We need our own steering servo for 1/10 and 1/8 RC cars: the low-profile kind, digital, 180 degrees of travel, with a six-arm horn on it. Drivers want 9 kg cm and 0.11 s per 60 degrees at 6 V. It should hold a steady 2 kg pull at the horn's outer link hole, which our steering kits want about 13 mm out. Free play at the horn should stay under 1 degree. Keep it under 50 g, no more than 20 mm deep below the mounting rail, 31 mm over the body and 40 mm over everything on the output. It'll live with grit, vibration and hard landings.

It has to drop into the cars people already own. The chassis opening is 41 x 20.5 mm, with a notch 8 wide and 4 deep for the lead at the output end. Four rubber grommets sit in 4.5 mm holes on 48.4 x 9.8. The output is on the centreline, 10.7 mm from the middle of that pattern toward the lead, with the usual 25-tooth 5.9 mm spline and an M3 screw. Receivers give 4.8 to 6 V through a three-way JR plug good for 3 A, with normal servo pulses.

Plan on 50,000 a year. This is a mid-priced servo, so cost counts, but it mustn't feel like a toy. We have CNC mills and lathes, gear cutting, a moulding shop and an assembly line. Around us are suppliers for castings, stampings, extrusions, sintered and metal-injected parts, heat treatment, plating and anodising, rubber, circuit boards, motors and standard hardware.

## Design

**What 9 kg cm asks of a 40 mm case**

9 kg cm is 0.88 N m, so I design for 0.9. At a link hole 12.8 mm out that is 0.9/0.0128 = 70 N on horn, shaft and ears. The steady 2 kg pull is 2 × 9.81 × 0.0128 = 0.25 N m. The speed target is 545 degrees a second, or 91 rpm.

A brushed 15 × 16 mm motor with 8.5 mN m at stall and 15,000 rpm at 6 V suits both figures while it is cold. With four meshes at 0.94 each, the train passes 0.78. At 155:1 the motor must give 0.9/(155 × 0.78) = 7.4 mN m. Its full stall torque makes 1.03 N m, or about 0.97 after some 6 % lost in lead and bridge. Speed needs 91 × 155 = 14,100 rpm, which leaves about 6 % of stall torque for friction. The ratio has little room to move either way.

The motor could lie down, but the can is 15 across and 16 long, so that saves 1 mm and costs a crown gear. I stand it at one end with its shaft parallel to the output. It occupies z = 2 to 18 above the base, and the gears run above it and beside it.

**Four meshes in 22 mm**

Fewer stages would be cheaper. If the last stage stays at 31:9, two stages must make 45:1, or 6.7 each. A 9-tooth pinion then needs a 60-tooth wheel, 18.4 mm across at module 0.3, in a gear room 18.0 wide. So there are four stages: 26/8, 33/9, 34/9 and 31/9. The first three are module 0.3 and the last is 0.5.

Their centre distances add up to 5.1 + 6.3 + 6.45 + 10.0 = 27.85 mm, but motor and output are 22.0 apart. The three compound gears therefore zigzag on fixed pins, and their wheels overlap at different heights. Pinions are shifted out by 0.4 module to strengthen their few teeth, and wheels in by as much, so the centres stay standard.

Flank pressure sets the wheel materials. At 0.9 N m on the output, the first, second and output wheels would see about 450, 790 and 820 MPa in aluminium. 7075-T6 first yields under a line contact at about 1.67 times its yield strength, near 840 MPa, so hard-anodised 7075 serves for the first wheel only. The third wheel carries 55 N on a 2.2 mm face. In aluminium it would see about 1,170 MPa and dent, so it is case-hardened 16MnCr5, where the stiffer pair makes 1,630 MPa. Such teeth bear about 1,500 endlessly and 2,400 in brief peaks; the steady 2 kg makes only about 860. An aluminium output wheel would see 820 × √(0.97/0.9), about 850 MPa, at the motor's full 0.97 N m, and hard landings can load it beyond the motor's torque, so it is the same steel. An aluminium second wheel would pass 840 MPa with 13 % more torque, so it is steel too, for another 0.5 g.

At its full height of 5.8 mm a steel output wheel would add about 3.5 g. I keep only 3.8 mm of teeth, round the lower bearing, with a plain 9 mm hub above them. That adds 1.9 g, and the teeth see about 1,410 MPa, less than the third wheel's.

Wheels are turned and hobbed. Hardening warps the output wheel a little, so its bearing seat is turned to size afterwards, with the wheel held by its teeth. The three compound pinions are 16MnCr5, hobbed, case-hardened and ground. Each pinion's own teeth, ground down, form the spigot that grips in its wheel. The motor pinion is brass, pressed on a knurled shaft.

**The output and what it leans on**

The output turns in two 6 × 10 × 2.5 ball bearings, centred 9.6 mm apart. The upper sits in the top cover. The lower sits inside the output wheel, on a spigot of the gear deck, so it takes no height of its own. With 70 N at the horn and 124 N at the teeth in their worst directions, the upper bearing carries about 141 N and the lower 176 N. The static rating for this size is about 220 N. The spigot bends at about 12 MPa.

The shaft is separate from the wheel because the spline wants bare, tough metal and the teeth want hard metal. It is metal-injection-moulded 316, with spline, stop lug and sensor slot formed in one piece, then turned, tapped and milled. A 6 mm hexagon presses it into the wheel, whose socket is masked from the carbon and broached after hardening, so that the hub stays tough. Between the stops its weakest place is the 5.2 mm neck round the M3 thread: 41 MPa in bending and 37 in torsion combine to about 76 MPa. Against a stop, 0.9 N m at a radius of about 6 mm puts 150 N on the lug, which bends at about 120 MPa, still below the roughly 170 at which this steel yields.

A 5 kilohm potentiometer under the deck reads the shaft through that slot. Its 220 degrees cover the 190 between the stops. The lug meets two blocks in the cover 5 degrees beyond each end of travel.

**A metal belt for the heat**

At stall the motor takes 2.5 A at 6 V, 15 W, and its 16 g of mostly steel warms by roughly 2 K a second. Holding 2 kg costs about 0.6 A, or 0.9 W in 2.4 ohms.

An all-nylon case would put plastic round the can: 1.3 mm of it over 400 mm² is about 11 K per watt. I make the middle 8.5 mm of the case aluminium instead. It has a 15.1 mm bore round the can, with heat-sink paste in the 0.05 mm gap. Die casting would suit the volume, but the part is almost a plain prism and I want clean anodising. So it is sawn from a 6063 extrusion and machined at its faces, bore, peg holes and lead notch. The screw channels are open to the voids, so the die needs no thin cores.

Top cover, deck, bottom cover and horn have the intricate shapes, so they are moulded in PA6-GF30. The pins stand in brass bushes, because a 1.5 mm pin loaded to about 110 N would work loose in bare nylon. The bush seats in the cover end at z = 26.2, above the 26.0 roof, so a small cap, a tongue and the label pad close them. Eight crush ribs in the cover grip the deck's rim and line up the upper and lower seats. With the link pulling sideways, the 2.5 mm ears bend at about 25 MPa.

The control board lies beside the motor and under the potentiometer, held between a foam pad and two deck legs. Two wires go to the motor and three to the potentiometer, with slack to lift the board out. The flat three-wire lead leaves through a rubber strain relief squeezed at the lower seam. No wire crosses a moving joint.

**Closing it up**

Motor, potentiometer, lower bearing and lower bushes go on the deck, and the deck drops onto the aluminium case. Then come the pins, the output, and gears 1, 3 and 2 in their overlap order, with grease. The top cover follows. The open underside gives access for soldering. Board, strain relief and bottom cover go in, and four 2 × 20 screws from below clamp the stack. Bare seams would let grit in, so each cover goes on over a thin bead of sealant that stays soft, and the same screws still open the case for service.

A soft rubber ring is stuck on the top cover round the output shaft, and the horn squeezes it from 0.9 to 0.7 mm. That takes about 8 N. With silicone grease and a friction of about 0.2 at a radius of 3.7 mm, the ring drags with 0.006 N m, or 0.6 % of what the motor can give.

**Against the brief**

- Torque: missed once the motor is warm. A cold motor gives about 0.97 N m by calculation, against 0.88, but windings 25 K warmer have 10 % more resistance and use up that margin, and the rubber ring round the shaft takes a little more. By that sum it falls short once warm, so the motor needs more stall torque, within the plug's 3 A; the model doesn't have that motor yet.
- Speed: to be tested; it holds only if friction takes less than about 6 % of the motor's stall torque, the rubber ring's 0.6 % included. The run-up from rest isn't counted yet; if it uses up the reserve, the motor must also turn faster.
- Travel: met, 180 degrees.
- Steady 2 kg: at 6 V the torque is there, as the firmware's cut to a third after 3 s leaves 0.97/3 = 0.32 N m against 0.25. At 4.8 V it leaves 0.77/3 = 0.26, which warm windings use up, so the firmware must cut less there. The temperature is to be tested.
- Free play under 1 degree: to be tested. I estimate 0.9, so there is hardly any reserve. Damp nylon swells and moves the gear centres, which the core pins' correction must allow for.
- Mass: missed. The pieces add up to about 48.5 g with the horn, and the lead and the board's components add 2 or 3 g, which makes up to 51.5 g. More than 1.5 g must still come out, and the model doesn't have that change. Each millimetre of the aluminium case's height that becomes nylon saves about 0.5 g but cools the motor less, so how much of it can go has to be worked out.
- Depth below the rail 17.6 mm of 20, body 27.7 mm of 31, top of the horn screw 36.1 mm of 40: all met.
- Opening: met at the drawn size, case 40.5 × 20.3 in 41 × 20.5. An extrusion's usual tolerance of about 0.2 mm can use up the spare width, so a closer one must be agreed with the extruder. The strain relief is 7.0 wide and stands out 3.2, inside the notch.
- Grommet pattern, output position, spline, M3 and plug type: met, with 4.5 mm holes on 48.4 × 9.8, the output 10.7 mm toward the lead and 25 teeth on 5.9 mm.
- Supply current: to be tested. Stall takes about 2.4 A of the plug's 3 A, but a reversal at full speed would draw nearly 5 A for a moment unless the firmware brakes the motor first. The firmware therefore brakes it almost to a standstill before every reversal.
- Servo pulses: to be tested, once the board has its firmware.
- Grit, vibration and landings: to be tested. Soft sealant closes the case seams and a rubber ring the output shaft, but no clutch protects the gears. The load of a landing on teeth and bearings is still to be calculated before release.
- Cost: not costed; suppliers' prices at 50,000 a year are needed first.

Two weak points remain. The meshes need moulded seats within about 0.02 mm, so I plan to correct the moulds' core pins after the first parts. There is no fuse or current sensor, so stall protection rests on firmware that cuts the duty to a third after 3 s. If that hangs, the motor can burn, so the controller's watchdog timer restarts it, and pull-down resistors on the board hold the bridge off until the program runs again. Release waits for a mass under 50 g and a motor that gives the full torque warm.

design.py (build123d, millimetres) builds the pieces and their assembly, and ends with product, the parts list, where each made piece names the folder of its shop programs. Part 1 of 2:

FILE: design.py
"""Low-profile digital servo, 9 kg cm, 180 degrees, with a six-arm horn."""

from collections import namedtuple
from math import acos, atan2, cos, degrees, dist, hypot, pi, radians, sin, tan

from build123d import *


# The servo's own frame: X along the case toward the lead, Y across, Z up from the base.

# ---- Case
CASE_L, CASE_W, CASE_R = 40.5, 20.3, 1.0
SEAM_LOW, SEAM_HIGH = 3.3, 11.8
DRAFT, CORE_DRAFT = 1.0, 0.6
LEAD_IN, INSIDE_R = 0.3, 0.3
OUTPUT = (10.7, 0)
SCREW_X, SCREW_Y = 17.6, 7.6
SCREW_D, SCREW_L, SCREW_HEAD_D, SCREW_HEAD_H = 2.0, 20, 3.4, 0.9
SCREW_CLEAR, SCREW_PILOT = 2.2, 1.6
PEG_X, PEG_Y, PEG_HOLE, PEG_PLAY, PEG_H = -5.2, 7.9, 1.5, 0.15, 1.5

# ---- Top cover
COVER_L, COVER_W = 40.3, 20.1
ROOF, EAVE, ROOF_EDGE_R = 26.0, 24.6, 0.6
RIDGE_MOTOR, RIDGE_MOTOR_R = -9.0, 40
RIDGE_OUTPUT, RIDGE_OUTPUT_R = 10.2, 10
COVER_WALL = 1.0
ROOM_L, ROOM_W, ROOM_R = 38.2, 18.0, 0.5
EAR_Z, EAR_T, EAR_SPAN, EAR_W, EAR_R = 17.6, 2.5, 53.6, 18.2, 0.8
EAR_LIP_L, EAR_LIP_H = 0.7, 0.2
MOUNT_D, MOUNT_PITCH_X, MOUNT_PITCH_Y, MOUNT_SLOT = 4.5, 48.4, 9.8, 2.9  # standard servo mount, for rubber grommets
RIB_SPAN, RIB_W, RIB_H = 48.8, 1.5, 1.1
PAD_X, PAD_L, PAD_W, PAD_R, PAD_TOP, PAD_SLOPE = -11.6, 12.0, 17.2, 1.3, 27.0, 13
LABEL_L, LABEL_W, LABEL_R, LABEL_T, LABEL_PLAY = 10.6, 15.8, 0.7, 0.2, 0.1
CONE_D, CONE_TOP, CONE_SLOPE = 10.6, 27.3, 27
RING_D, RING_TOP, SHAFT_HOLE = 9.4, 27.7, 6.2
CAP_D, TONGUE_W, TONGUE_TIP, CAP_SLOPE = 4.0, 3.2, -3.1, 6
LEDGE_Y, LEDGE_L, LEDGE_W, LEDGE_H = 5.5, 4.6, 1.6, 0.4
BLEND_R, CONE_BLEND_R = 0.2, 0.6
POST_R, POST_HOLE_TOP = 1.9, 23.0
STOP_BLOCK_L, STOP_BLOCK_W, STOP_BLOCK_WALL, STOP_BLOCK_R, STOP_BLOCK_Z = 6.0, 3.0, 0.9, 5.2, 20.5

# ---- Middle case, cut from an extrusion
BAY_X0, BAY_X1, BAY_W, BAY_R = -3.4, 18.75, 17.3, 1.0
SADDLE_D, SADDLE_STOCK, SADDLE_WALL, LUG_R = 15.1, 0.25, 1.3, 2.4
PORT_D, PORT_MOUTH, DIE_R = 2.4, 1.6, 0.4  # open channels for the case screws

# ---- Bottom cover
BASE_L, BASE_W, BASE_R, BASE_WALL, BASE_DRAFT = 40.2, 20.0, 1.2, 0.9, 2.0
RECESS_X, RECESS_Y, RECESS_H, RECESS_R = 15.4, 5.3, 1.0, 1.5

# ---- Gear deck
DECK_T, DECK_PLAY = 1.7, 0.1
RIM_RIB_X, RIM_RIB_Y, RIM_GRIP = (OUTPUT[0], -4.0), 5.3, 0.04  # the top cover's ribs grip the rim beside the output and beside the pins
GATE_NOTCH_W, GATE_NOTCH_DEPTH = 4.0, 0.5  # in the rim; it keeps the gate's stub off the top cover
DECK_TOP = SEAM_HIGH + DECK_T
HOOD_BORE, HOOD_TAPER, HOOD_WALL, HOOD_END, HOOD_GAP = 15.2, 0.07, 0.9, -15.4, 9.0
LEG_X, LEG_Y, LEG_D, LEG_PEG_D = 5.6, 7.0, 2.0, 1.1

# ---- Motor and potentiometer
MOTOR = (-11.3, 0)
MOTOR_D, MOTOR_L, MOTOR_FACE = 15.0, 16.0, 18.0
MOTOR_NOSE_D, MOTOR_NOSE_H, MOTOR_SHAFT_D, MOTOR_SHAFT_L = 4.0, 0.8, 1.2, 4.6
MOTOR_TAG_X, MOTOR_TAG_Y, MOTOR_TAG_H = 1.0, 4.5, 0.9
MOTOR_FRONT, MOTOR_REAR, MAGNET_BORE, ARMATURE_D = 2.6, 1.8, 10.4, 10.0
MOTOR_SCREW_D, MOTOR_SCREW_PITCH, MOTOR_SCREW_L, MOTOR_SCREW_CLEAR, MOTOR_SCREW_Y = 1.6, 0.35, 3, 1.8, 4.5  # M1.6 in the motor's face
KNURL_TEETH, KNURL_DEPTH = 12, 0.1  # on the motor's shaft
MOTOR_NOSE_PLAY, MOTOR_ROOM = 0.06, 0.3
HOOD_TOP = MOTOR_FACE + HOOD_WALL
POT_L, POT_W, POT_H = 10.0, 9.6, 3.5
POT_BUSH_D, POT_BUSH_H, POT_SHAFT_D, POT_TONGUE = 4.5, 1.6, 3.0, 1.8
POT_EAR_Y, POT_EAR_D, POT_EAR_T = 6.7, 3.4, 0.8
POT_TAG_X, POT_TAG_PITCH, POT_TAG_H = -3.7, 2.0, 1.2
POT_SCREW_D, POT_SCREW_L, POT_SCREW_PILOT = 1.7, 5, 1.3
POT_Z = SEAM_HIGH - POT_H

# ---- Gear train: 26/8 x 33/9 x 34/9 x 31/9 = 155 to 1
Teeth = namedtuple("Teeth", "module count shift backlash topping angle", defaults=(0, 20))
SHIFT, TOPPING, PINION_LASH = 0.4, 0.15, 0.01  # topped pinions keep a tip land of 0.4 module
WHEEL_LASH = {1: 0.05, 2: 0.025, 3: 0.03, 4: 0.01}  # anodising takes 0.025 of it on the first wheel; the others are steel
STAGES = [(0.3, 8, 26), (0.3, 9, 33), (0.3, 9, 34), (0.5, 9, 31)]  # module, pinion, wheel
PINION = [Teeth(m, z, SHIFT, PINION_LASH, TOPPING) for m, z, _ in STAGES]  # 0 on the motor, 1 to 3 in the compound gears
WHEEL = {k: Teeth(m, z, -SHIFT, WHEEL_LASH[k]) for k, (m, _, z) in enumerate(STAGES, 1)}  # 4 is the output wheel
CENTRES = [m * (z1 + z2) / 2 for m, z1, z2 in STAGES]
PIN3_ANGLE, PIN2_ANGLE = 164, 177  # these two pins stand under the cover's cap and tongue
WHEEL_Z = {1: (20.8, 22.2), 2: (23.0, 24.4), 3: (20.3, 22.5), 4: (14.1, 19.9)}  # wheels that overlap stay 0.3 apart at the ends of their play
TOOTH_TOP, WHEEL_HUB_D = 17.9, 9.0  # the output wheel's teeth end here; only a hub stands above them, to save steel
WHEEL_BORE, SPIGOT_GRIP = {1: 3.0, 2: 3.0, 3: 5.0}, {1: 0.025, 2: 0.02, 3: 0.025}  # reamed H7 or ground H6; the pinion's teeth, ground down to h6, grip in it as a knurl
HUB_D, THRUST_H = {1: 2.0, 2: 2.0, 3: 2.2}, {1: 0.3, 2: 0.15, 3: 0.15}  # only the plain hubs touch the bushes
SPIGOT_CHAMFER, GEAR_CHAMFER, MOTOR_PINION_GRIP = 0.15, 0.1, 0.02
PIN_D, PIN_L = {1: 1.2, 2: 1.2, 3: 1.5}, {1: 7.4, 2: 7.4, 3: 13.8}
PIN_PLAY = 0.02  # the quench bows the longest pinion's bore by half of it
PIN_SEAT_PLAY, PIN_END_PLAY, GEAR_END_PLAY = 0.01, 0.2, 0.2  # the pins stand in brass bushes, shut in at both ends
BUSH_D, BUSH_L, BUSH_GRIP, BUSH_CHAMFER = {1: 2.3, 2: 2.3, 3: 3.0}, 1.4, 0.02, 0.15  # knurled outside
BUSH_HIGH, BUSH_PROUD, BUSH_WALL = 24.8, 0.1, 0.8
BUSH_LOW = {k: BUSH_HIGH + BUSH_L - PIN_END_PLAY - length for k, length in PIN_L.items()}
PINION_Z = {0: (20.5, 22.5), **{k: (z + BUSH_L + GEAR_END_PLAY / 2, BUSH_HIGH - GEAR_END_PLAY / 2) for k, z in BUSH_LOW.items()}}  # over the hubs

# ---- Output shaft
BEARING_D, BEARING_OD, BEARING_W = 6, 10, 2.5  # MR106
BEARING_LOW, BEARING_HIGH = 14.0, 23.6
WHEEL_SEAT_D, JOURNAL_D = 10.01, 5.99  # H7 and g6: the output lifts out of its bearings by hand
COVER_SEAT_D, SPIGOT_SEAT_D = 10.02, 5.98  # in nylon, crush ribs grip the rings
CRUSH_RIBS, CRUSH_R, CRUSH_GRIP = 8, 0.4, 0.08
SHAFT_END_PLAY = 0.2  # over the lower bearing, so that closing the case loads no ball
SHOULDER_D, RELIEF_D, RELIEF_H = 7.0, 8.8, 0.4  # each shoulder touches one ring only
SPLINE_TEETH, SPLINE_D, SPLINE_ROOT, SPLINE_LAND = 25, 5.9, 5.3, 0.12  # 25T servo spline
SPLINE_Z, SHAFT_TOP, SPLINE_CHAMFER, NECK_D = 27.5, 31.4, 0.2, 5.2
THREAD_D, THREAD_PITCH, THREAD_DEPTH, TAP_DRILL_DEPTH = 3, 0.5, 7.0, 8.5  # M3
SEAT_TOP, JOURNAL_TOP = BEARING_LOW + BEARING_W + SHAFT_END_PLAY, BEARING_HIGH + BEARING_W
SHAFT_FOOT = SEAT_TOP + RELIEF_H
COLLAR_D, HEXAGON, HEXAGON_GRIP = 7.4, 6.0, 0.03  # the shaft, milled within 0.02, is pressed into its steel wheel; the socket is masked from the carbon and broached H7 after the quench
SOCKET_R, HEXAGON_R, SOCKET_MOUTH = 1.0, 1.2, 6.7  # the shaft's corners clear the socket's
SLOT_L, SLOT_W, SLOT_DEPTH, SLOT_RIB_X, SLOT_RIB_Y = 4.0, 1.9, 2.4, 1.6, 2.2
STOP_R, STOP_W, STOP_H = 7.2, 2.4, 3.1  # the stop lug is one with the shaft, in line with its slot
TRAVEL, OVERTRAVEL = 180, 5  # the lug meets the cover's blocks so far beyond each end

# ---- Horn
HORN_TOP, HORN_T, HORN_ANGLE, ARMS = 34.6, 2.6, 34, 6
HORN_R, ARM_TIP_R, ARM_TAPER, ARM_ROOT_R = 15.4, 2.35, 9.5, 0.4
HORN_HOLE_D, HORN_HOLE_RADII = 1.4, (7.3, 9.9, 12.8)
HORN_HUB_D, HORN_RECESS_D, HORN_RECESS_H = 8.6, 8.8, 0.8
HORN_SOCKET_H, HORN_GRIP, HORN_MOUTH, HORN_SCREW_HOLE = 3.0, 0.04, 6.4, 3.2  # a push fit on the spline
HORN_SCREW_L, FLANGE_D, FLANGE_T, HORN_HEAD_D, HORN_HEAD_H = 8, 7.0, 0.7, 5.4, 2.3
SEAL_D = 8.2  # the rubber ring between top cover and horn

# ---- Board, lead and plug
BOARD_X0, BOARD_X1, BOARD_W, BOARD_R, BOARD_T, BOARD_Z = -2.9, 14.2, 17.2, 1.0, 0.8, 2.0
BOARD_HOLE = 1.2
LEAD_PADS = [(12.9, y) for y in (-1.9, 0, 1.9)]  # signal, supply, ground
MOTOR_PADS = [(1.0, -7.0), (2.6, 7.0)]
POT_PADS = [(8.3, y) for y in (4.5, 6.0, 7.5)]  # ground, wiper, 3.3 V
FOAM_X, FOAM_L, FOAM_W, FOAM_R, FOAM_T = LEG_X, 11.0, 11.0, 1.0, 1.6  # squeezed to 1.1
WIRE_D, MOTOR_WIRE_D, POT_WIRE_D = 1.2, 0.8, 0.6
RELIEF_Z, RELIEF_NECK_W, RELIEF_NECK_H = 3.1, 5.4, 2.9
RELIEF_SQUEEZE, RELIEF_WAY = 0.3, WIRE_D  # the lead slides in; then the case squeezes the neck, and the neck the lead
MOTOR_BOW_X, MOTOR_BOW_Y, MOTOR_BOW_R = -4.2, 1.0, 2.6
POT_LOOP_X, POT_LOOP_Z, POT_LOOP_STEP = 12.2, 5.6, 0.7
RELIEF_FLANGE_W, RELIEF_FLANGE_H, RELIEF_FLANGE_T = 7.0, 4.0, 0.9
RELIEF_NOSE_W, RELIEF_NOSE_H, RELIEF_NOSE_L, RELIEF_NOSE_SLOPE = 6.0, 3.3, 2.3, 8
PLUG_W, PLUG_T, PLUG_L, PLUG_PITCH = 7.9, 2.6, 14.2, 2.54  # JR servo plug
PLUG_WAY, PLUG_WINDOW, PLUG_TONGUE, PLUG_GRIP_L, PLUG_KEY = 1.9, (8.6, 10.6), 2.0, 4.4, 0.7
TIE_L, TIE_W, TIE_R, TIE_H, TIE_T = 5.8, 3.8, 0.6, 2.0, 0.25
LOOP_AT, LOOP_R = (24.4, -35.5), 3.7
BUNDLE_ANGLE, PLUG_AT, PLUG_TURN, TIE_AT = 35, (25.4, -1.6, 1.2), -30, (26.2, -19.6, 0)

UP = (Align.CENTER, Align.CENTER, Align.MIN)
DOWN = (Align.CENTER, Align.CENTER, Align.MAX)


def polar(centre, radius, angle):
    return centre[0] + radius * cos(radians(angle)), centre[1] + radius * sin(radians(angle))


def bearing_to(a, b):
    return degrees(atan2(b[1] - a[1], b[0] - a[0]))


def level(z):
    return Plane.XY.offset(z)


def tip_d(t):
    return t.module * (t.count + 2 + 2 * (t.shift - t.topping))


def root_d(t):
    return t.module * (t.count - 2.5 + 2 * t.shift)


# The five axes, from the motor (0) to the output (4). Gear 1 lies where it meshes with both of its neighbours.
AXIS = {0: MOTOR, 4: OUTPUT, 3: polar(OUTPUT, CENTRES[3], PIN3_ANGLE)}
AXIS[2] = polar(AXIS[3], CENTRES[2], PIN2_ANGLE)
SPAN = dist(MOTOR, AXIS[2])
AXIS[1] = polar(MOTOR, CENTRES[0], bearing_to(MOTOR, AXIS[2]) - degrees(acos((CENTRES[0] ** 2 + SPAN**2 - CENTRES[1] ** 2) / (2 * CENTRES[0] * SPAN))))
SCREWS = [(i * SCREW_X, j * SCREW_Y) for i in (1, -1) for j in (1, -1)]
PEGS = [(PEG_X, j * PEG_Y) for j in (1, -1)]
LEGS = [(LEG_X, j * LEG_Y) for j in (1, -1)]
POT_EARS = [(OUTPUT[0], j * POT_EAR_Y) for j in (1, -1)]
MOTOR_SCREWS = [(MOTOR[0], j * MOTOR_SCREW_Y) for j in (1, -1)]


def flank(t, tip):
    """Three points of a tooth's involute, as radius and half angle, from the root's rounding up to that diameter."""
    base = t.module * t.count * cos(radians(t.angle))
    involute = lambda a: tan(a) - a
    at_base = (pi / 2 + 2 * t.shift * tan(radians(t.angle)) - t.backlash / t.module) / t.count + involute(radians(t.angle))
    return [(d / 2, degrees(at_base - involute(acos(base / d)))) for d in (base, (base + tip) / 2, tip)]


def toothed(t):
    """The outline of a spur gear with one tooth on +X."""
    side, pitch = flank(t, tip_d(t)), 360 / t.count
    (foot, foot_half), (crest, crest_half) = side[0], side[-1]
    with BuildSketch() as outline:
        with BuildLine():
            for k in range(t.count):
                at = lambda r, a: polar((0, 0), r, k * pitch + a)
                ThreePointArc(*[at(r, -a) for r, a in side])
                ThreePointArc(at(crest, -crest_half), at(crest, 0), at(crest, crest_half))
                ThreePointArc(*[at(r, a) for r, a in reversed(side)])
                ThreePointArc(at(foot, foot_half), at(root_d(t) / 2, pitch / 2), at(foot, pitch - foot_half))
        make_face()
    return outline.sketch


def hexagon(across, radius):
    with BuildSketch() as outline:
        RegularPolygon(across / 2, 6, major_radius=False)
        fillet(outline.vertices(), radius)
    return outline.sketch


def spline_corners(play=0.0):
    """Corners of the 25T serration, one tooth on +X."""
    pitch, land = 360 / SPLINE_TEETH, lambda d: degrees(SPLINE_LAND / d)
    tooth = [(SPLINE_ROOT, land(SPLINE_ROOT) - pitch / 2), (SPLINE_D, -land(SPLINE_D)), (SPLINE_D, land(SPLINE_D)), (SPLINE_ROOT, pitch / 2 - land(SPLINE_ROOT))]
    return [polar((0, 0), (d + play) / 2, n * pitch + a) for n in range(SPLINE_TEETH) for d, a in tooth]


def roof_profile(drop=0.0):
    """The top cover from the side: level in the middle, falling toward both ends."""
    end = COVER_L / 2 + 1
    fall = lambda ridge: ROOF - drop - (ROOF - EAVE) * (end - abs(ridge)) / (COVER_L / 2 - abs(ridge))
    with BuildSketch(Plane.XZ) as profile:
        Polygon((-end, 0), (end, 0), (end, fall(RIDGE_OUTPUT)), (RIDGE_OUTPUT, ROOF - drop), (RIDGE_MOTOR, ROOF - drop), (-end, fall(RIDGE_MOTOR)), align=None)
        fillet(profile.vertices().group_by(Axis.Y)[-1].sort_by(Axis.X)[0], RIDGE_MOTOR_R)
        fillet(profile.vertices().group_by(Axis.Y)[-1].sort_by(Axis.X)[-1], RIDGE_OUTPUT_R)
    return profile.sketch


def roof_rim(shell, eave):
    """The edges round a roof, without those that cross it."""
    crosses = lambda e: abs(e.center().Y) < 1 and abs(e.center().X) < ROOM_L / 2 - 2
    return [e for e in shell.edges() if e.bounding_box().min.Z > eave - 0.1 and not crosses(e)]


def on_roof(cover, boss):
    """The edges along which a boss rises from the roof."""
    skin = Shell(boss.faces())
    low = [e for e in cover.edges() if EAVE < e.bounding_box().max.Z < ROOF + 1e-3]
    return [e for e in low if abs((e % 0.5).Z) < 0.5 and skin.distance_to(e @ 0.5) < 1e-3]


def corner_blocks(x, y, radius, reach=8):
    """Four squares that run from (x, y) out past the corners of the case."""
    with BuildSketch() as blocks:
        with GridLocations(2 * x + reach, 2 * y + reach, 2, 2):
            RectangleRounded(reach, reach, radius)
    return blocks.sketch


def make_top_cover():
    with BuildPart() as cover:
        # Shell
        with BuildSketch(level(SEAM_HIGH)):
            RectangleRounded(COVER_L, COVER_W, CASE_R)
        extrude(amount=ROOF + 1 - SEAM_HIGH, taper=DRAFT)
        extrude(roof_profile(), amount=COVER_W, both=True, mode=Mode.INTERSECT)
        fillet(roof_rim(cover, EAVE), ROOF_EDGE_R)

        # Ears with open mounting holes, a lip along each end, and their ribs
        with BuildPart():
            with BuildSketch(level(EAR_Z)) as ears:
                RectangleRounded(EAR_SPAN, EAR_W, EAR_R)
                with GridLocations(MOUNT_PITCH_X, MOUNT_PITCH_Y, 2, 2):
                    Circle(MOUNT_D / 2, mode=Mode.SUBTRACT)
                with GridLocations(EAR_SPAN, MOUNT_PITCH_Y, 2, 2):
                    Rectangle(EAR_SPAN - MOUNT_PITCH_X, MOUNT_SLOT, mode=Mode.SUBTRACT)
                fillet([v for v in ears.vertices() if abs(abs(abs(v.Y) - MOUNT_PITCH_Y / 2) - MOUNT_SLOT / 2) < 1e-3], 0.3)
            extrude(amount=EAR_T + EAR_LIP_H)
            with BuildSketch(level(EAR_Z + EAR_T + EAR_LIP_H)):
                Rectangle(EAR_SPAN - 2 * EAR_LIP_L, 2 * EAR_W)
            extrude(amount=-EAR_LIP_H, taper=60, mode=Mode.SUBTRACT)
        with BuildSketch(level(EAR_Z + EAR_T)):
            SlotOverall(RIB_SPAN, RIB_W)
        extrude(amount=RIB_H, taper=3)
        fillet([e for e in cover.edges() if abs(e.center().Z - (EAR_Z + EAR_T + RIB_H)) < 1e-3 and abs(e.center().Y) < RIB_W and abs(e.center().X) > COVER_L / 2], 0.3)

        # Label pad with its tongue over the second pin, cap over the third, bearing cone; each is blended into the roof
        with BuildPart() as pad:
            with BuildSketch(level(PAD_TOP)):
                with Locations((PAD_X, 0)):
                    RectangleRounded(PAD_L, PAD_W, PAD_R)
            extrude(amount=EAVE - PAD_TOP, taper=-PAD_SLOPE)
            with BuildSketch(level(PAD_TOP)):
                with Locations((TONGUE_TIP - TONGUE_W, AXIS[2][1])):
                    SlotOverall(2 * TONGUE_W, TONGUE_W)
            extrude(amount=EAVE - PAD_TOP, taper=-CAP_SLOPE)
            fillet([e for e in pad.edges() if e.bounding_box().size.Z > 1 and abs(e.center().Y - AXIS[2][1]) < TONGUE_W and abs(e.center().X - PAD_X - PAD_L / 2) < 0.4], 0.3)
            fillet(pad.edges().group_by(Axis.Z)[-1], 0.25)
        fillet(on_roof(cover, pad.part), BLEND_R)
        with BuildPart() as ledge:
            with BuildSketch(level(ROOF + LEDGE_H)):
                with Locations((PAD_X + PAD_L / 2, LEDGE_Y)):
                    SlotOverall(LEDGE_L, LEDGE_W, rotation=90)
            extrude(amount=-2 * LEDGE_H, taper=-CAP_SLOPE)
            fillet(ledge.edges().group_by(Axis.Z)[-1], BLEND_R)
        with BuildPart() as cap:
            with Locations((*AXIS[3], PAD_TOP)):
                Cone(CAP_D / 2 + (PAD_TOP - EAVE) * tan(radians(CAP_SLOPE)), CAP_D / 2, PAD_TOP - EAVE, align=DOWN)
            fillet(cap.edges().group_by(Axis.Z)[-1], 0.3)
        fillet(on_roof(cover, cap.part), BLEND_R)
        with BuildPart() as cone:
            with Locations((*OUTPUT, CONE_TOP)):
                Cone(CONE_D / 2 + (CONE_TOP - EAVE) * tan(radians(CONE_SLOPE)), CONE_D / 2, CONE_TOP - EAVE, align=DOWN)
            fillet(cone.edges().group_by(Axis.Z)[-1], BLEND_R)
        fillet(on_roof(cover, cone.part), CONE_BLEND_R)
        with Locations((*OUTPUT, CONE_TOP)):
            Cone(RING_D / 2 + 0.05, RING_D / 2 - 0.05, RING_TOP - CONE_TOP, align=UP)
        with BuildSketch(level(PAD_TOP)):
            with Locations((PAD_X, 0)):
                RectangleRounded(LABEL_L + 2 * LABEL_PLAY, LABEL_W + 2 * LABEL_PLAY, LABEL_R + LABEL_PLAY)
        extrude(amount=-LABEL_T, mode=Mode.SUBTRACT)

        # Gear room, less screw posts, stop blocks and bosses
        with BuildPart(mode=Mode.SUBTRACT) as room:
            with BuildSketch(level(SEAM_HIGH)):
                RectangleRounded(ROOM_L, ROOM_W, ROOM_R)
            extrude(amount=ROOF - SEAM_HIGH, taper=DRAFT)
            extrude(roof_profile(COVER_WALL), amount=COVER_W, both=True, mode=Mode.INTERSECT)
            fillet(roof_rim(room, EAVE - COVER_WALL), INSIDE_R)
            with BuildSketch(level(EAVE - 2)):
                with Locations((PAD_X, 0)):
                    RectangleRounded(PAD_L - 2 * COVER_WALL, PAD_W - 2 * COVER_WALL, PAD_R)
            extrude(amount=PAD_TOP - LABEL_T - COVER_WALL - EAVE + 2, taper=DRAFT)
            fillet(room.edges().group_by(Axis.Z)[-1], INSIDE_R)
            with BuildSketch(level(DECK_TOP)):
                add(corner_blocks(SCREW_X - POST_R, SCREW_Y - POST_R, POST_R))
            extrude(amount=ROOF - DECK_TOP, taper=-CORE_DRAFT, mode=Mode.SUBTRACT)
            with BuildSketch(level(STOP_BLOCK_Z)):  # the lug's flank lands flat on them; their far corner clears the third wheel
                with Locations(Pos(OUTPUT) * Rot(0, 0, TRAVEL / 2 + OVERTRAVEL) * Pos(STOP_BLOCK_R + STOP_BLOCK_L / 2, (STOP_W + STOP_BLOCK_W) / 2)):
                    block = Rectangle(STOP_BLOCK_L, STOP_BLOCK_W)
                    RectangleRounded(STOP_BLOCK_L - 2 * STOP_BLOCK_WALL, STOP_BLOCK_W - 2 * STOP_BLOCK_WALL, INSIDE_R, mode=Mode.SUBTRACT)
                fillet(block.vertices().sort_by(Axis.Y)[0], STOP_BLOCK_WALL + INSIDE_R)
                mirror(about=Plane.XZ)
            extrude(amount=ROOF - STOP_BLOCK_Z, taper=-CORE_DRAFT, mode=Mode.SUBTRACT)
            with Locations((*OUTPUT, BEARING_HIGH)):
                Cone(BEARING_OD / 2 + COVER_WALL, BEARING_OD / 2 + COVER_WALL + 0.1, BEARING_W, align=UP, mode=Mode.SUBTRACT)
            for k in (1, 2, 3):
                with Locations((*AXIS[k], BUSH_HIGH + BUSH_PROUD)):
                    Cone(BUSH_D[k] / 2 + BUSH_WALL, BUSH_D[k] / 2 + BUSH_WALL + 0.1, BUSH_L, align=UP, mode=Mode.SUBTRACT)

        # Crush ribs that grip the deck's rim, and fade into the wall above it
        x, y = (size / 2 - DECK_PLAY - RIM_GRIP + CRUSH_R for size in (ROOM_L, ROOM_W))
        with Locations(*[(along, j * y, SEAM_HIGH) for along in RIM_RIB_X for j in (1, -1)], *[(i * x, j * RIM_RIB_Y, SEAM_HIGH) for i in (1, -1) for j in (1, -1)]):
            Cylinder(CRUSH_R, STOP_BLOCK_Z - SEAM_HIGH, align=UP)

        # Seats of bearing and bushes; pilot holes for the case screws
        with Locations((*OUTPUT, BEARING_HIGH)):
            Cylinder(COVER_SEAT_D / 2, BEARING_W, align=UP, mode=Mode.SUBTRACT)
            with PolarLocations((BEARING_OD - CRUSH_GRIP) / 2 + CRUSH_R, CRUSH_RIBS):
                Cylinder(CRUSH_R, BEARING_W, align=UP)
            Cone(COVER_SEAT_D / 2 + LEAD_IN, COVER_SEAT_D / 2 - LEAD_IN, 2 * LEAD_IN, align=UP, mode=Mode.SUBTRACT)
            Cylinder(RELIEF_D / 2, BEARING_W + RELIEF_H, align=UP, mode=Mode.SUBTRACT)
            Cylinder(SHAFT_HOLE / 2, RING_TOP - BEARING_HIGH, align=UP, mode=Mode.SUBTRACT)
        for k in (1, 2, 3):
            with Locations((*AXIS[k], BUSH_HIGH + BUSH_PROUD)):
                Cylinder(BUSH_D[k] / 2, BUSH_L - BUSH_PROUD, align=UP, mode=Mode.SUBTRACT)
                Cone(BUSH_D[k] / 2 + BUSH_CHAMFER, BUSH_D[k] / 2, BUSH_CHAMFER, align=UP, mode=Mode.SUBTRACT)
        with Locations(*[(*p, DECK_TOP) for p in SCREWS]):
            Cone(SCREW_PILOT / 2 + 0.04, SCREW_PILOT / 2 - 0.06, POST_HOLE_TOP - DECK_TOP, align=UP, mode=Mode.SUBTRACT)
            Cone(SCREW_CLEAR / 2, SCREW_PILOT / 2, 0.6, align=UP, mode=Mode.SUBTRACT)
    return cover.part


def bay_outline():
    """The middle case's room for board and potentiometer, between the motor's saddle and two screw lugs."""
    with BuildSketch() as bay:
        with Locations(((BAY_X0 + BAY_X1) / 2, 0)):
            Rectangle(BAY_X1 - BAY_X0, BAY_W)
        with Locations(MOTOR):
            Circle(SADDLE_D / 2 + SADDLE_WALL, mode=Mode.SUBTRACT)
        add(corner_blocks(SCREW_X - LUG_R, SCREW_Y - LUG_R, LUG_R), mode=Mode.SUBTRACT)
        fillet([v for v in bay.vertices() if abs(abs(v.Y) - BAY_W / 2) < 1e-3 or min(abs(v.X - BAY_X0), abs(v.X - BAY_X1)) < 1e-3], BAY_R)
    return bay.sketch


def case_profile():
    """The extrusion: two voids, with the screws' channels open to them."""
    with BuildSketch() as profile:
        RectangleRounded(CASE_L, CASE_W, CASE_R)
        add(bay_outline(), mode=Mode.SUBTRACT)
        with Locations(MOTOR):
            Circle(SADDLE_D / 2 - SADDLE_STOCK, mode=Mode.SUBTRACT)
        with BuildSketch(mode=Mode.SUBTRACT) as ports:
            for screw in SCREWS:
                with Locations(screw):
                    Circle(PORT_D / 2)
                    Rectangle(2 * LUG_R, PORT_MOUTH, bearing_to(screw, MOTOR if screw[0] < 0 else OUTPUT), (Align.MIN, Align.CENTER))
        fillet([v for v in profile.vertices() if ports.sketch.distance_to(v) < 1e-3], DIE_R)
    return profile.sketch


def make_middle_case():
    with BuildPart() as case:
        with BuildSketch(level(SEAM_LOW)):
            add(case_profile())
            with Locations(MOTOR):
                Circle(SADDLE_D / 2, mode=Mode.SUBTRACT)
            with Locations(*PEGS):
                Circle(PEG_HOLE / 2, mode=Mode.SUBTRACT)
        extrude(amount=SEAM_HIGH - SEAM_LOW)
        with Locations((*MOTOR, SEAM_HIGH)):
            Cone(SADDLE_D / 2, SADDLE_D / 2 + LEAD_IN, LEAD_IN, align=DOWN, mode=Mode.SUBTRACT)
        with Locations((CASE_L / 2, 0, RELIEF_Z)):
            Box(4, RELIEF_NECK_W, RELIEF_NECK_H, mode=Mode.SUBTRACT)  # notch for the strain relief
    return case.part


def make_bottom_cover():
    with BuildPart() as cover:
        with BuildSketch(level(SEAM_LOW)):
            RectangleRounded(BASE_L, BASE_W, BASE_R)
        extrude(amount=-SEAM_LOW, taper=BASE_DRAFT)
        with BuildSketch(level(RECESS_H)):
            add(corner_blocks(RECESS_X, RECESS_Y, RECESS_R))
        extrude(amount=-RECESS_H, taper=-5, mode=Mode.SUBTRACT)  # recesses for the screw heads
        fillet(cover.edges().group_by(Axis.Z)[0], 0.3)
        with BuildPart(mode=Mode.SUBTRACT) as room:
            with BuildSketch(level(SEAM_LOW)) as plan:
                Rectangle(BASE_L - 2 * BASE_WALL, BASE_W - 2 * BASE_WALL)
                add(corner_blocks(RECESS_X - BASE_WALL, RECESS_Y - BASE_WALL, RECESS_R + BASE_WALL), mode=Mode.SUBTRACT)
                with Locations((PEG_X, 0)), GridLocations(0, 2 * PEG_Y + 2, 1, 2):
                    SlotOverall(PEG_HOLE + 2, PEG_HOLE, rotation=90, mode=Mode.SUBTRACT)
                fillet([v for v in plan.vertices() if abs(v.X) > BASE_L / 2 - BASE_WALL - 1e-3 or abs(v.Y) > BASE_W / 2 - BASE_WALL - 1e-3], 0.5)
            extrude(amount=BASE_WALL - SEAM_LOW, taper=BASE_DRAFT)
            fillet(room.edges().group_by(Axis.Z)[0], INSIDE_R)
        with Locations((*MOTOR, MOTOR_FACE - MOTOR_L - MOTOR_ROOM)):  # room for the motor's rear end
            Cone(MOTOR_D / 2 + MOTOR_ROOM - 0.1, MOTOR_D / 2 + MOTOR_ROOM, SEAM_LOW, align=UP, mode=Mode.SUBTRACT)
        with Locations(*[(*p, SEAM_LOW) for p in PEGS]):
            Cylinder((PEG_HOLE - PEG_PLAY) / 2, PEG_H, align=UP)
        chamfer(cover.edges().group_by(Axis.Z)[-1], LEAD_IN)
        with Locations(*SCREWS):
            Cylinder(SCREW_CLEAR / 2, SEAM_LOW, align=UP, mode=Mode.SUBTRACT)
        with Locations((BASE_L / 2, 0, RELIEF_Z)):
            Box(4, RELIEF_NECK_W, RELIEF_NECK_H, mode=Mode.SUBTRACT)  # notch for the strain relief
    return cover.part


def make_gear_deck():
    with BuildPart() as deck:
        # Hood over the motor, open toward the end wall
        with Locations((*MOTOR, DECK_TOP)):
            Cone(HOOD_BORE / 2 + HOOD_WALL + HOOD_TAPER, HOOD_BORE / 2 + HOOD_WALL, HOOD_TOP - DECK_TOP, align=UP)
        fillet(deck.edges().group_by(Axis.Z)[-1], 0.4)
        split(bisect_by=Plane((HOOD_END, 0, DECK_TOP), z_dir=(1, 0, -tan(radians(3)))))

        # Bosses of the three gear pins
        for k, foot in ((1, MOTOR_FACE), (2, DECK_TOP), (3, BUSH_LOW[3] - BUSH_WALL)):
            with Locations((*AXIS[k], foot)):
                Cone(BUSH_D[k] / 2 + BUSH_WALL + HOOD_TAPER, BUSH_D[k] / 2 + BUSH_WALL, BUSH_LOW[k] + BUSH_L - BUSH_PROUD - foot, align=UP)

        # Plate; its rim leads and centres the top cover
        with BuildPart() as plate:
            with BuildSketch(level(SEAM_HIGH)):
                Rectangle(ROOM_L - 2 * DECK_PLAY, ROOM_W - 2 * DECK_PLAY)
            extrude(amount=DECK_T, taper=DRAFT)
            chamfer(plate.edges().group_by(Axis.Z)[-1], LEAD_IN)
            with BuildSketch(level(SEAM_HIGH)):
                with Locations((-ROOM_L / 2, 0)):
                    Rectangle(6, HOOD_GAP)
                with Locations((ROOM_L / 2 - DECK_PLAY, 0)):
                    Rectangle(2 * GATE_NOTCH_DEPTH, GATE_NOTCH_W)
                add(corner_blocks(SCREW_X - SCREW_CLEAR / 2, SCREW_Y - SCREW_CLEAR / 2, SCREW_CLEAR / 2))
            extrude(amount=DECK_T, mode=Mode.SUBTRACT)

        # The motor's room; its nose centres in the hood, and two screws hold it there
        with Locations((*MOTOR, SEAM_HIGH)):
            Cone(HOOD_BORE / 2 + HOOD_TAPER, HOOD_BORE / 2, MOTOR_FACE - SEAM_HIGH, align=UP, mode=Mode.SUBTRACT)
        with Locations((*MOTOR, MOTOR_FACE)):
            nose = (MOTOR_NOSE_D + MOTOR_NOSE_PLAY) / 2
            Cylinder(nose, HOOD_WALL, align=UP, mode=Mode.SUBTRACT)
            Cone(nose + LEAD_IN, nose, LEAD_IN, align=UP, mode=Mode.SUBTRACT)
        with Locations(*[(*p, MOTOR_FACE) for p in MOTOR_SCREWS]):
            Cylinder(MOTOR_SCREW_CLEAR / 2, HOOD_WALL, align=UP, mode=Mode.SUBTRACT)

        # Blind seats of the bushes; the pins stand on their floors
        for k in (1, 2, 3):
            with Locations((*AXIS[k], BUSH_LOW[k] + BUSH_L - BUSH_PROUD)):
                Cylinder(BUSH_D[k] / 2, BUSH_L - BUSH_PROUD, align=DOWN, mode=Mode.SUBTRACT)
                Cone(BUSH_D[k] / 2, BUSH_D[k] / 2 + BUSH_CHAMFER, BUSH_CHAMFER, align=DOWN, mode=Mode.SUBTRACT)

        # Spigot of the lower bearing, with the potentiometer's seat inside
        shoulder, height = BEARING_LOW - DECK_TOP, BEARING_LOW + BEARING_W - DECK_TOP
        with Locations((*OUTPUT, DECK_TOP)):
            Cone(SHOULDER_D / 2 + shoulder, SHOULDER_D / 2, shoulder, align=UP)
        with BuildPart():
            with Locations((*OUTPUT, DECK_TOP)):
                Cylinder(SPIGOT_SEAT_D / 2, height, align=UP)
                with PolarLocations((BEARING_D + CRUSH_GRIP) / 2 - CRUSH_R, CRUSH_RIBS):
                    Cylinder(CRUSH_R, height, align=UP)
                Cone(SPIGOT_SEAT_D / 2 - LEAD_IN + height, SPIGOT_SEAT_D / 2 - LEAD_IN, height, align=UP, mode=Mode.INTERSECT)
        with Locations((*OUTPUT, SEAM_HIGH)):
            Cylinder(POT_BUSH_D / 2 + 0.05, POT_BUSH_H + 0.15, align=UP, mode=Mode.SUBTRACT)
            Cone(POT_BUSH_D / 2 + LEAD_IN, POT_BUSH_D / 2, LEAD_IN, align=UP, mode=Mode.SUBTRACT)
            Cone(POT_SHAFT_D / 2 + 0.25, POT_SHAFT_D / 2 + 0.15, SEAT_TOP - SEAM_HIGH, align=UP, mode=Mode.SUBTRACT)

        # Underneath: screw bosses, legs that hold the board down, pegs for the middle case
        with Locations(*[(*p, POT_Z + POT_EAR_T) for p in POT_EARS]):
            Cone(POT_EAR_D / 2 - 0.05, POT_EAR_D / 2, POT_H - POT_EAR_T, align=UP)
            Cone(POT_SCREW_PILOT / 2 + 0.03, POT_SCREW_PILOT / 2 - 0.02, POT_H - POT_EAR_T + DECK_T, align=UP, mode=Mode.SUBTRACT)
        with Locations(*[(*p, BOARD_Z + BOARD_T) for p in LEGS]):
            Cone(LEG_D / 2, LEG_D / 2 + 0.1, SEAM_HIGH - BOARD_Z - BOARD_T, align=UP)
            Cone(LEG_PEG_D / 2 - 0.1, LEG_PEG_D / 2, BOARD_T, align=DOWN)
        with BuildPart() as pegs:
            with Locations(*[(*p, SEAM_HIGH) for p in PEGS]):
                Cylinder((PEG_HOLE - PEG_PLAY) / 2, PEG_H, align=DOWN)
            chamfer(pegs.edges().group_by(Axis.Z)[0], LEAD_IN)
    return deck.part


def make_output_wheel():
    low, high = WHEEL_Z[4]
    with BuildPart() as gear:
        with BuildSketch(level(low)):
            add(toothed(WHEEL[4]))
            add(hexagon(HEXAGON, SOCKET_R), mode=Mode.SUBTRACT)
        extrude(amount=high - low)
        with BuildSketch(level(TOOTH_TOP)):  # above the teeth only the hub is left
            Circle(tip_d(WHEEL[4]))
            Circle(WHEEL_HUB_D / 2, mode=Mode.SUBTRACT)
        extrude(amount=high - TOOTH_TOP, mode=Mode.SUBTRACT)
        with BuildSketch(Plane.XZ):  # seat of the lower bearing
            Polygon((0, low), (WHEEL_SEAT_D / 2 + LEAD_IN, low), (WHEEL_SEAT_D / 2, low + LEAD_IN), (WHEEL_SEAT_D / 2, SEAT_TOP), (RELIEF_D / 2, SEAT_TOP), (RELIEF_D / 2, SHAFT_FOOT), (0, SHAFT_FOOT), align=None)
        revolve(axis=Axis.Z, mode=Mode.SUBTRACT)
        with Locations((0, 0, high)):
            Cone(HEXAGON / 2, SOCKET_MOUTH / 2, (SOCKET_MOUTH - HEXAGON) / 2, align=DOWN, mode=Mode.SUBTRACT)
    return gear.part


def shaft_foot(stock=0.0):
    """The stop lug, and under it the hexagon that is pressed into the output wheel; its slot keys the potentiometer's tongue."""
    collar = WHEEL_Z[4][1]
    with BuildPart() as foot:
        with BuildSketch(level(SHAFT_FOOT)):
            add(hexagon(HEXAGON + HEXAGON_GRIP + 2 * stock, HEXAGON_R + stock))
        extrude(amount=collar - SHAFT_FOOT)
        chamfer(foot.edges().group_by(Axis.Z)[0], LEAD_IN + stock)
        with BuildSketch(level(SHAFT_FOOT)):
            SlotOverall(SLOT_L, SLOT_W)
        extrude(amount=SLOT_DEPTH, mode=Mode.SUBTRACT)
        with Locations((0, 0, SHAFT_FOOT)), GridLocations(SLOT_RIB_X, SLOT_RIB_Y, 2, 2):  # tapered ribs take the tongue's play
            Cone(0.17, 0.26, SLOT_DEPTH, align=UP)
        with BuildSketch(level(SHAFT_FOOT)):  # flared mouth
            SlotOverall(SLOT_L + 2 * LEAD_IN, SLOT_W + 2 * LEAD_IN)
        extrude(amount=2 * LEAD_IN, taper=45, mode=Mode.SUBTRACT)
        with BuildSketch(level(collar)):
            with Locations((STOP_R / 2, 0)):
                RectangleRounded(STOP_R, STOP_W, 0.4)
        extrude(amount=STOP_H, taper=CORE_DRAFT)
    return foot.part


def make_output_shaft():
    collar = WHEEL_Z[4][1]
    with BuildPart() as shaft:
        with BuildSketch(level(SPLINE_Z)):
            Polygon(*spline_corners(), align=None)
        extrude(amount=SHAFT_TOP - SPLINE_Z)
        with Locations((0, 0, SHAFT_TOP)):  # lead-in for the horn
            Cone(SPLINE_D / 2 - SPLINE_CHAMFER + SHAFT_TOP - SPLINE_Z, SPLINE_D / 2 - SPLINE_CHAMFER, SHAFT_TOP - SPLINE_Z, align=DOWN, mode=Mode.INTERSECT)
        with BuildSketch(Plane.XZ):  # collar, journal and neck
            Polygon((0, collar), (COLLAR_D / 2, collar), (SHOULDER_D / 2, BEARING_HIGH), (JOURNAL_D / 2, BEARING_HIGH), (JOURNAL_D / 2, JOURNAL_TOP - LEAD_IN),
                    (JOURNAL_D / 2 - LEAD_IN, JOURNAL_TOP), (NECK_D / 2, JOURNAL_TOP), (NECK_D / 2, SPLINE_Z), (0, SPLINE_Z), align=None)
        revolve(axis=Axis.Z)
        add(shaft_foot())
        with Locations((0, 0, SHAFT_TOP)):
            Hole(THREAD_D / 2, THREAD_DEPTH)  # M3
            Hole((THREAD_D - THREAD_PITCH) / 2, TAP_DRILL_DEPTH)
            Cone(THREAD_D / 2, THREAD_D / 2 + 0.2, 0.2, align=DOWN, mode=Mode.SUBTRACT)
    return shaft.part


def wheel(k):  # its pinion enters at z = 0
    with BuildPart() as part:
        with BuildSketch():
            add(toothed(WHEEL[k]))
            Circle(WHEEL_BORE[k] / 2, mode=Mode.SUBTRACT)
        extrude(amount=WHEEL_Z[k][1] - WHEEL_Z[k][0])
        Cone(WHEEL_BORE[k] / 2 + GEAR_CHAMFER, WHEEL_BORE[k] / 2, GEAR_CHAMFER, align=UP, mode=Mode.SUBTRACT)
    return part.part


def pinion_steps(k):
    """Diameter and length of each step of a pinion's blank, from the end that enters its wheel: hub, spigot, teeth, hub."""
    (low, high), tip = PINION_Z[k], tip_d(PINION[k])
    if k == 0:
        return [(tip, high - low)]
    wheel_low, wheel_high = WHEEL_Z[k]
    before, behind = (wheel_low - low, high - wheel_high) if k == 1 else (high - wheel_high, wheel_low - low)
    return [(HUB_D[k], before), (WHEEL_BORE[k] + SPIGOT_GRIP[k], wheel_high - wheel_low), (tip, behind - THRUST_H[k]), (HUB_D[k], THRUST_H[k])]


def pinion_bore(k):
    return PIN_D[k] + PIN_PLAY if k else MOTOR_SHAFT_D - MOTOR_PINION_GRIP


def pinion(k):
    length, bore = 0, pinion_bore(k) / 2
    with BuildPart() as part:
        for d, step in pinion_steps(k):
            with BuildPart() as blank:
                with Locations((0, 0, length)):
                    Cylinder(d / 2, step, align=UP)
                front, rear = blank.edges().filter_by(GeomType.CIRCLE).sort_by(Axis.Z)
                if d == tip_d(PINION[k]):
                    chamfer(rear if k else [front, rear], GEAR_CHAMFER)
                elif d > HUB_D[k]:
                    chamfer(front, SPIGOT_CHAMFER)
            length += step
        with BuildSketch():
            add(toothed(PINION[k]._replace(topping=0)))
        extrude(amount=length, mode=Mode.INTERSECT)
        Hole(bore)
        chamfer(part.edges().filter_by(GeomType.CIRCLE).filter_by(lambda e: abs(e.radius - bore) < 1e-4), GEAR_CHAMFER)
    return part.part


def make_motor_pinion():
    return pinion(0)


def make_first_pinion():
    return pinion(1)


def make_second_pinion():
    return pinion(2)


def make_third_pinion():
    return pinion(3)


def make_first_wheel():
    return wheel(1)


def make_second_wheel():
    return wheel(2)


def make_third_wheel():
    return wheel(3)


def bush(k):  # its knurl is drawn smooth
    with BuildPart() as part:
        Cylinder((BUSH_D[k] + BUSH_GRIP) / 2, BUSH_L, align=UP)
        Hole((PIN_D[k] + PIN_SEAT_PLAY) / 2)
        chamfer(part.edges().filter_by(GeomType.CIRCLE), BUSH_CHAMFER)
    return part.part


def make_pin_bush():
    return bush(3)


def make_small_bush():
    return bush(1)


def make_horn():
    """Its origin lies on the end of the shaft."""
    top = HORN_TOP - SHAFT_TOP
    tip = (HORN_R - ARM_TIP_R, 0)
    shoulder = polar(tip, ARM_TIP_R, 90 - ARM_TAPER)
    root_half = shoulder[1] + shoulder[0] * tan(radians(ARM_TAPER))
    with BuildPart() as horn:
        with BuildSketch(level(top - HORN_T)) as star:
            with PolarLocations(0, ARMS):
                Polygon((0, -root_half), (shoulder[0], -shoulder[1]), shoulder, (0, root_half), align=None)
            with PolarLocations(tip[0], ARMS):
                Circle(ARM_TIP_R)
            fillet([v for v in star.vertices() if hypot(v.X, v.Y) < HORN_R / 2], ARM_ROOT_R)
        extrude(amount=HORN_T)
        fillet(horn.edges().group_by(Axis.Z)[-1], 0.25)
        with Locations((0, 0, -HORN_SOCKET_H)):
            Cone(HORN_HUB_D / 2 - 0.05, HORN_HUB_D / 2 + 0.05, HORN_SOCKET_H + top - HORN_T, align=UP)
        with BuildSketch():  # socket for the 25T spline
            Polygon(*spline_corners(-HORN_GRIP), align=None)
        extrude(amount=-HORN_SOCKET_H, mode=Mode.SUBTRACT)
        with Locations((0, 0, -HORN_SOCKET_H)):  # countersunk mouth
            Cone(HORN_MOUTH / 2, HORN_SCREW_HOLE / 2, (HORN_MOUTH - HORN_SCREW_HOLE) / 2, align=UP, mode=Mode.SUBTRACT)
        with Locations((0, 0, top)):
            Cone(HORN_RECESS_D / 2 - 0.1, HORN_RECESS_D / 2, HORN_RECESS_H, align=DOWN, mode=Mode.SUBTRACT)
            Hole(HORN_SCREW_HOLE / 2)
            for radius in HORN_HOLE_RADII:
                with PolarLocations(radius, ARMS):
                    Hole(HORN_HOLE_D / 2)
    return horn.part


def relief_way(start, end):
    """The lead's way through the strain relief, flared at the nose, where the lead is pushed in."""
    nose = RELIEF_FLANGE_T + RELIEF_NOSE_L
    with BuildPart() as passage:
        with BuildSketch(Plane.YZ.offset(start)):
            SlotOverall(3 * WIRE_D, RELIEF_WAY)
        extrude(amount=nose - start)
        with BuildSketch(Plane.YZ.offset(nose)) as mouth:
            SlotOverall(3 * WIRE_D + 2 * LEAD_IN, RELIEF_WAY + 2 * LEAD_IN)
        extrude(amount=end - nose)
        extrude(mouth.sketch, amount=-3 * LEAD_IN, taper=30)
    return passage.part


def make_strain_relief():
    """Along X; its origin lies in the middle case's end face."""
    wall = CASE_L / 2 - BAY_X1
    with BuildPart() as relief:
        for start in (0, -wall - RELIEF_FLANGE_T):
            with BuildSketch(Plane.YZ.offset(start)):
                RectangleRounded(RELIEF_FLANGE_W, RELIEF_FLANGE_H, 0.8)
            extrude(amount=RELIEF_FLANGE_T)
        fillet(relief.edges().group_by(Axis.X)[-1], 0.35)
        with BuildSketch(Plane.YZ):
            RectangleRounded(RELIEF_NECK_W, RELIEF_NECK_H + RELIEF_SQUEEZE, 0.3)
        extrude(amount=-wall)
        with BuildSketch(Plane.YZ.offset(RELIEF_FLANGE_T)):
            RectangleRounded(RELIEF_NOSE_W, RELIEF_NOSE_H, 0.8)
        extrude(amount=RELIEF_NOSE_L, taper=RELIEF_NOSE_SLOPE)
        fillet(relief.edges().group_by(Axis.X)[-1], 0.25)
        add(relief_way(-5, 5), mode=Mode.SUBTRACT)
    return relief.part


def make_seal_ring():
    """Cut from soft sheet 0.9 thick, 40 Shore A; drawn as the horn squeezes it."""
    with BuildPart() as ring:
        Cylinder(SEAL_D / 2, SHAFT_TOP - HORN_SOCKET_H - RING_TOP, align=UP)
        Hole(SHAFT_HOLE / 2)
    return ring.part


def make_label():
    with BuildPart() as label:
        with BuildSketch():
            RectangleRounded(LABEL_L, LABEL_W, LABEL_R)
        extrude(amount=LABEL_T)
    return label.part


def make_control_board():
    with BuildPart() as board:
        with BuildSketch():
            with Locations(((BOARD_X0 + BOARD_X1) / 2, 0)):
                RectangleRounded(BOARD_X1 - BOARD_X0, BOARD_W, BOARD_R)
            with Locations(*LEGS):
                Circle(BOARD_HOLE / 2, mode=Mode.SUBTRACT)
        extrude(amount=BOARD_T)
    return board.part

def make_board_pad():
    with BuildPart() as pad:
        with BuildSketch():
            RectangleRounded(FOAM_L, FOAM_W, FOAM_R)
        extrude(amount=FOAM_T)
    return pad.part


# ---- Bought parts


def make_motor_can():  # its origin lies in the front face
    with BuildPart() as can:
        Cylinder(MOTOR_D / 2, MOTOR_L, align=DOWN)
        fillet(can.edges().filter_by(GeomType.CIRCLE), 0.5)
        Cylinder(MOTOR_NOSE_D / 2, MOTOR_NOSE_H, align=UP)
        chamfer(can.edges().group_by(Axis.Z)[-1], 0.15)
        with GridLocations(0, 2 * MOTOR_SCREW_Y, 1, 2):
            Cylinder(MOTOR_SCREW_D / 2, MOTOR_FRONT, align=DOWN, mode=Mode.SUBTRACT)  # M1.6
        with Locations((0, 0, -MOTOR_L)):
            Cylinder(MOTOR_NOSE_D / 2, MOTOR_NOSE_H, align=DOWN)
            with Locations((MOTOR_TAG_X, MOTOR_TAG_Y), (MOTOR_TAG_X, -MOTOR_TAG_Y)):
                Box(0.3, 1.4, MOTOR_TAG_H, align=DOWN)
        with Locations((0, 0, -MOTOR_FRONT)):
            Cylinder(MAGNET_BORE / 2, MOTOR_L - MOTOR_FRONT - MOTOR_REAR, align=DOWN, mode=Mode.SUBTRACT)
        Hole(MOTOR_SHAFT_D / 2 + 0.02)
    return can.part


def make_motor_rotor():
    with BuildPart() as rotor:
        with BuildSketch(level(-MOTOR_FRONT - 0.5)):  # three wound poles
            Circle(ARMATURE_D / 2)
            with PolarLocations(ARMATURE_D / 2, 3):
                Rectangle(ARMATURE_D / 2, 1.2, mode=Mode.SUBTRACT)
        extrude(amount=-MOTOR_L / 2)
        with Locations((0, 0, -MOTOR_FRONT - 0.1)):  # spacer and commutator
            Cylinder(1.5, MOTOR_L - MOTOR_FRONT - MOTOR_REAR - 0.2, align=DOWN)
        with Locations((0, 0, MOTOR_SHAFT_L)):  # its rear end stands on the anvil while the pinion is pressed on
            Cylinder(MOTOR_SHAFT_D / 2, MOTOR_SHAFT_L + MOTOR_L + MOTOR_NOSE_H, align=DOWN)
        chamfer(rotor.edges().group_by(Axis.Z)[-1], 0.1)
        with BuildSketch(level(MOTOR_SHAFT_L)):  # straight knurl: only its crests cut into the pinion
            with PolarLocations(MOTOR_SHAFT_D / 2, KNURL_TEETH):
                Circle(KNURL_DEPTH)
        extrude(amount=PINION_Z[0][0] - MOTOR_FACE - MOTOR_SHAFT_L, mode=Mode.SUBTRACT)
    return rotor.part


def make_potentiometer_body():  # its origin lies in the underside
    with BuildPart() as body:
        with BuildSketch():
            RectangleRounded(POT_L, POT_W, 1)
        extrude(amount=POT_H)
        with BuildSketch():
            SlotCenterToCenter(2 * POT_EAR_Y, POT_EAR_D, rotation=90)
            with GridLocations(0, 2 * POT_EAR_Y, 1, 2):
                Circle(POT_SCREW_D / 2 + 0.1, mode=Mode.SUBTRACT)
        extrude(amount=POT_EAR_T)
        Cylinder(POT_BUSH_D / 2, POT_H + POT_BUSH_H, align=UP)
        with Locations((POT_TAG_X, 0)), GridLocations(0, POT_TAG_PITCH, 1, 3):
            Box(0.3, 0.9, POT_TAG_H, align=DOWN)
        with Locations((0, 0, 1)):
            Cylinder(POT_W / 2 - 1, POT_H - 2, align=UP, mode=Mode.SUBTRACT)
            Cylinder(POT_SHAFT_D / 2 + 0.03, POT_H + POT_BUSH_H, align=UP, mode=Mode.SUBTRACT)
    return body.part


def make_potentiometer_shaft():
    tongue = SHAFT_FOOT - 2 * SHAFT_END_PLAY - POT_Z
    with BuildPart() as shaft:
        with Locations((0, 0, 1.05)):
            Cylinder(POT_W / 2 - 1.2, POT_H - 2.1, align=UP)  # wiper carrier
            Cylinder(POT_SHAFT_D / 2, tongue + SLOT_DEPTH - 1.05, align=UP)
        chamfer(shaft.edges().group_by(Axis.Z)[-1], LEAD_IN)
        with Locations((0, 0, tongue)), GridLocations(0, POT_TONGUE + 1, 1, 2):
            Box(POT_SHAFT_D, 1, SLOT_DEPTH, align=UP, mode=Mode.SUBTRACT)
        with BuildSketch(Plane.YZ):  # lead-in on the flats
            with Locations((0, tongue + SLOT_DEPTH)), GridLocations(POT_TONGUE, 0, 2, 1):
                RegularPolygon(LEAD_IN, 4)
        extrude(amount=POT_SHAFT_D, both=True, mode=Mode.SUBTRACT)
    return shaft.part


def make_bearing_outer_ring():
    with BuildPart() as ring:
        Cylinder(BEARING_OD / 2, BEARING_W, align=UP)
        chamfer(ring.edges().filter_by(GeomType.CIRCLE), 0.1)
        Hole(RELIEF_D / 2)
        with BuildSketch(level(0.3)):
            Circle(RELIEF_D / 2)
            Circle(SHOULDER_D / 2 + 0.15, mode=Mode.SUBTRACT)
        extrude(amount=BEARING_W - 0.6)
    return ring.part


def make_bearing_inner_ring():
    with BuildPart() as ring:
        Cylinder(SHOULDER_D / 2 + 0.1, BEARING_W, align=UP)
        Hole(BEARING_D / 2)
        chamfer(ring.edges().filter_by(GeomType.CIRCLE).group_by(SortBy.RADIUS)[0], 0.1)
    return ring.part


def pin(d, length):
    with BuildPart() as part:
        Cylinder(d / 2, length, align=UP)
        chamfer(part.edges().filter_by(GeomType.CIRCLE), d / 10)
    return part.part


def make_short_pin():
    return pin(PIN_D[1], PIN_L[1])


def make_long_pin():
    return pin(PIN_D[3], PIN_L[3])


def cross_screw(d, length, head_d, head_h, flange_d=0.0, flange_t=0.0):
    """A pan-head screw with a cross recess; its head bears on z = 0."""
    with BuildPart() as screw:
        Cylinder(head_d / 2, head_h, align=UP)
        fillet(screw.edges().group_by(Axis.Z)[-1], (head_h - flange_t) * 0.75)
        if flange_d:
            with BuildPart() as flange:
                Cylinder(flange_d / 2, flange_t, align=UP)
                fillet(flange.edges().group_by(Axis.Z)[-1], flange_t / 2)
        Cylinder(d / 2, length, align=DOWN)
        chamfer(screw.edges().group_by(Axis.Z)[0], d / 6)
        with BuildPart(mode=Mode.SUBTRACT):
            with BuildSketch(level(head_h)):
                Rectangle(head_d, d / 3)
                Rectangle(d / 3, head_d)
                Rectangle(d * 0.65, d * 0.65, rotation=45)
            extrude(amount=-head_h * 0.7)
            with Locations((0, 0, head_h)):
                Cone(d / 5, head_d * 0.33, head_h * 0.7, align=DOWN, mode=Mode.INTERSECT)
    return screw.part


def make_case_screw():
    return cross_screw(SCREW_D, SCREW_L, SCREW_HEAD_D, SCREW_HEAD_H)


def make_potentiometer_screw():
    return cross_screw(POT_SCREW_D, POT_SCREW_L, 3.2, 1.4)


def make_motor_screw():
    return cross_screw(MOTOR_SCREW_D, MOTOR_SCREW_L, 3.2, 1.3)


def make_horn_screw():
    return cross_screw(THREAD_D, HORN_SCREW_L, HORN_HEAD_D, HORN_HEAD_H, FLANGE_D, FLANGE_T)


def make_plug_housing():
    """The wires enter at z = 0; the latch windows face -Y."""
    with BuildPart() as plug:
        with BuildSketch() as nose:
            Rectangle(PLUG_W, PLUG_T)
            chamfer(nose.vertices().group_by(Axis.Y)[-1], PLUG_KEY)  # the bevels key it in the receiver
        extrude(amount=PLUG_L)
        chamfer(plug.edges().group_by(Axis.Z)[-1], 0.2)
        with Locations((0, 0.15)):
            Box(PLUG_W, PLUG_T + 0.3, PLUG_GRIP_L, align=UP)
        with GridLocations(PLUG_PITCH, 0, 3, 1):
            Box(PLUG_WAY, PLUG_WAY - 0.2, PLUG_L - 0.8, align=UP, mode=Mode.SUBTRACT)
            Box(0.9, 0.9, PLUG_L, align=UP, mode=Mode.SUBTRACT)
        with BuildSketch(Plane.XZ.offset(PLUG_T / 2)):
            with Locations((0, sum(PLUG_WINDOW) / 2 - PLUG_TONGUE / 2)):
                Rectangle(2 * PLUG_PITCH + PLUG_WAY, PLUG_WINDOW[1] - PLUG_WINDOW[0] + PLUG_TONGUE)
            with Locations((0, PLUG_WINDOW[0] - PLUG_TONGUE / 2)), GridLocations(PLUG_PITCH, 0, 3, 1):
                Rectangle(PLUG_WAY - 0.5, PLUG_TONGUE, mode=Mode.SUBTRACT)
        extrude(amount=-0.6, mode=Mode.SUBTRACT)
    return plug.part


def make_plug_contact():
    with BuildPart() as contact:
        with Locations((0, 0, PLUG_GRIP_L)):
            Box(PLUG_WAY - 0.3, PLUG_WAY - 0.2, PLUG_L - 0.8 - PLUG_GRIP_L, align=UP)
            with Locations((0, 0, 1)):
                Box(0.7, 0.7, PLUG_L, align=UP, mode=Mode.SUBTRACT)  # for a 0.64 square pin
        with Locations((0, -PLUG_WAY / 2, PLUG_WINDOW[0] + 0.05)):
            Box(1.1, 0.5, 1.4, align=UP)  # barb behind the housing's tongue
    return contact.part


def make_twist_tie():
    """Foil-covered wire round the bundle, and the tucked end."""
    with BuildPart() as tie:
        with BuildSketch():
            RectangleRounded(TIE_L + 2 * TIE_T, TIE_W + 2 * TIE_T, TIE_R + TIE_T)
        extrude(amount=TIE_H * 0.9, both=True)
        for z in (-TIE_H / 2, TIE_H / 2):
            with BuildSketch(level(z)):
                RectangleRounded(TIE_L + 4 * TIE_T, TIE_W + 4 * TIE_T, TIE_R + 2 * TIE_T)
            extrude(amount=TIE_T, both=True)
        with BuildSketch(Plane.XZ.offset(TIE_W / 2 + TIE_T / 2)):
            with Locations((-1, -TIE_H * 0.8)):
                Rectangle(3.4, TIE_H, rotation=-30)
        extrude(amount=2 * TIE_T)
        with BuildSketch():
            RectangleRounded(TIE_L, TIE_W, TIE_R)
        extrude(amount=2 * TIE_H, both=True, mode=Mode.SUBTRACT)
    return tie.part


# ---- Places
POSE = Plane((0, 0, EAR_SPAN / 2), x_dir=(0, 0, 1), z_dir=(0, -1, 0)).location
LEAD_EXIT = CASE_L / 2 + RELIEF_FLANGE_T + RELIEF_NOSE_L
BUNDLE = Pos(0, -RELIEF_Z, EAR_SPAN / 2 + LEAD_EXIT) * Rot(0, 0, BUNDLE_ANGLE)
PLUG = BUNDLE * Pos(PLUG_AT[0], -PLUG_AT[2], PLUG_AT[1]) * Rot(0, 0, PLUG_TURN)
TIE = BUNDLE * Pos(TIE_AT[0], -TIE_AT[2], TIE_AT[1])

# Each gear is turned so that its pinion's teeth fall into the gaps of the next wheel.
PHASE = {4: 0.0}
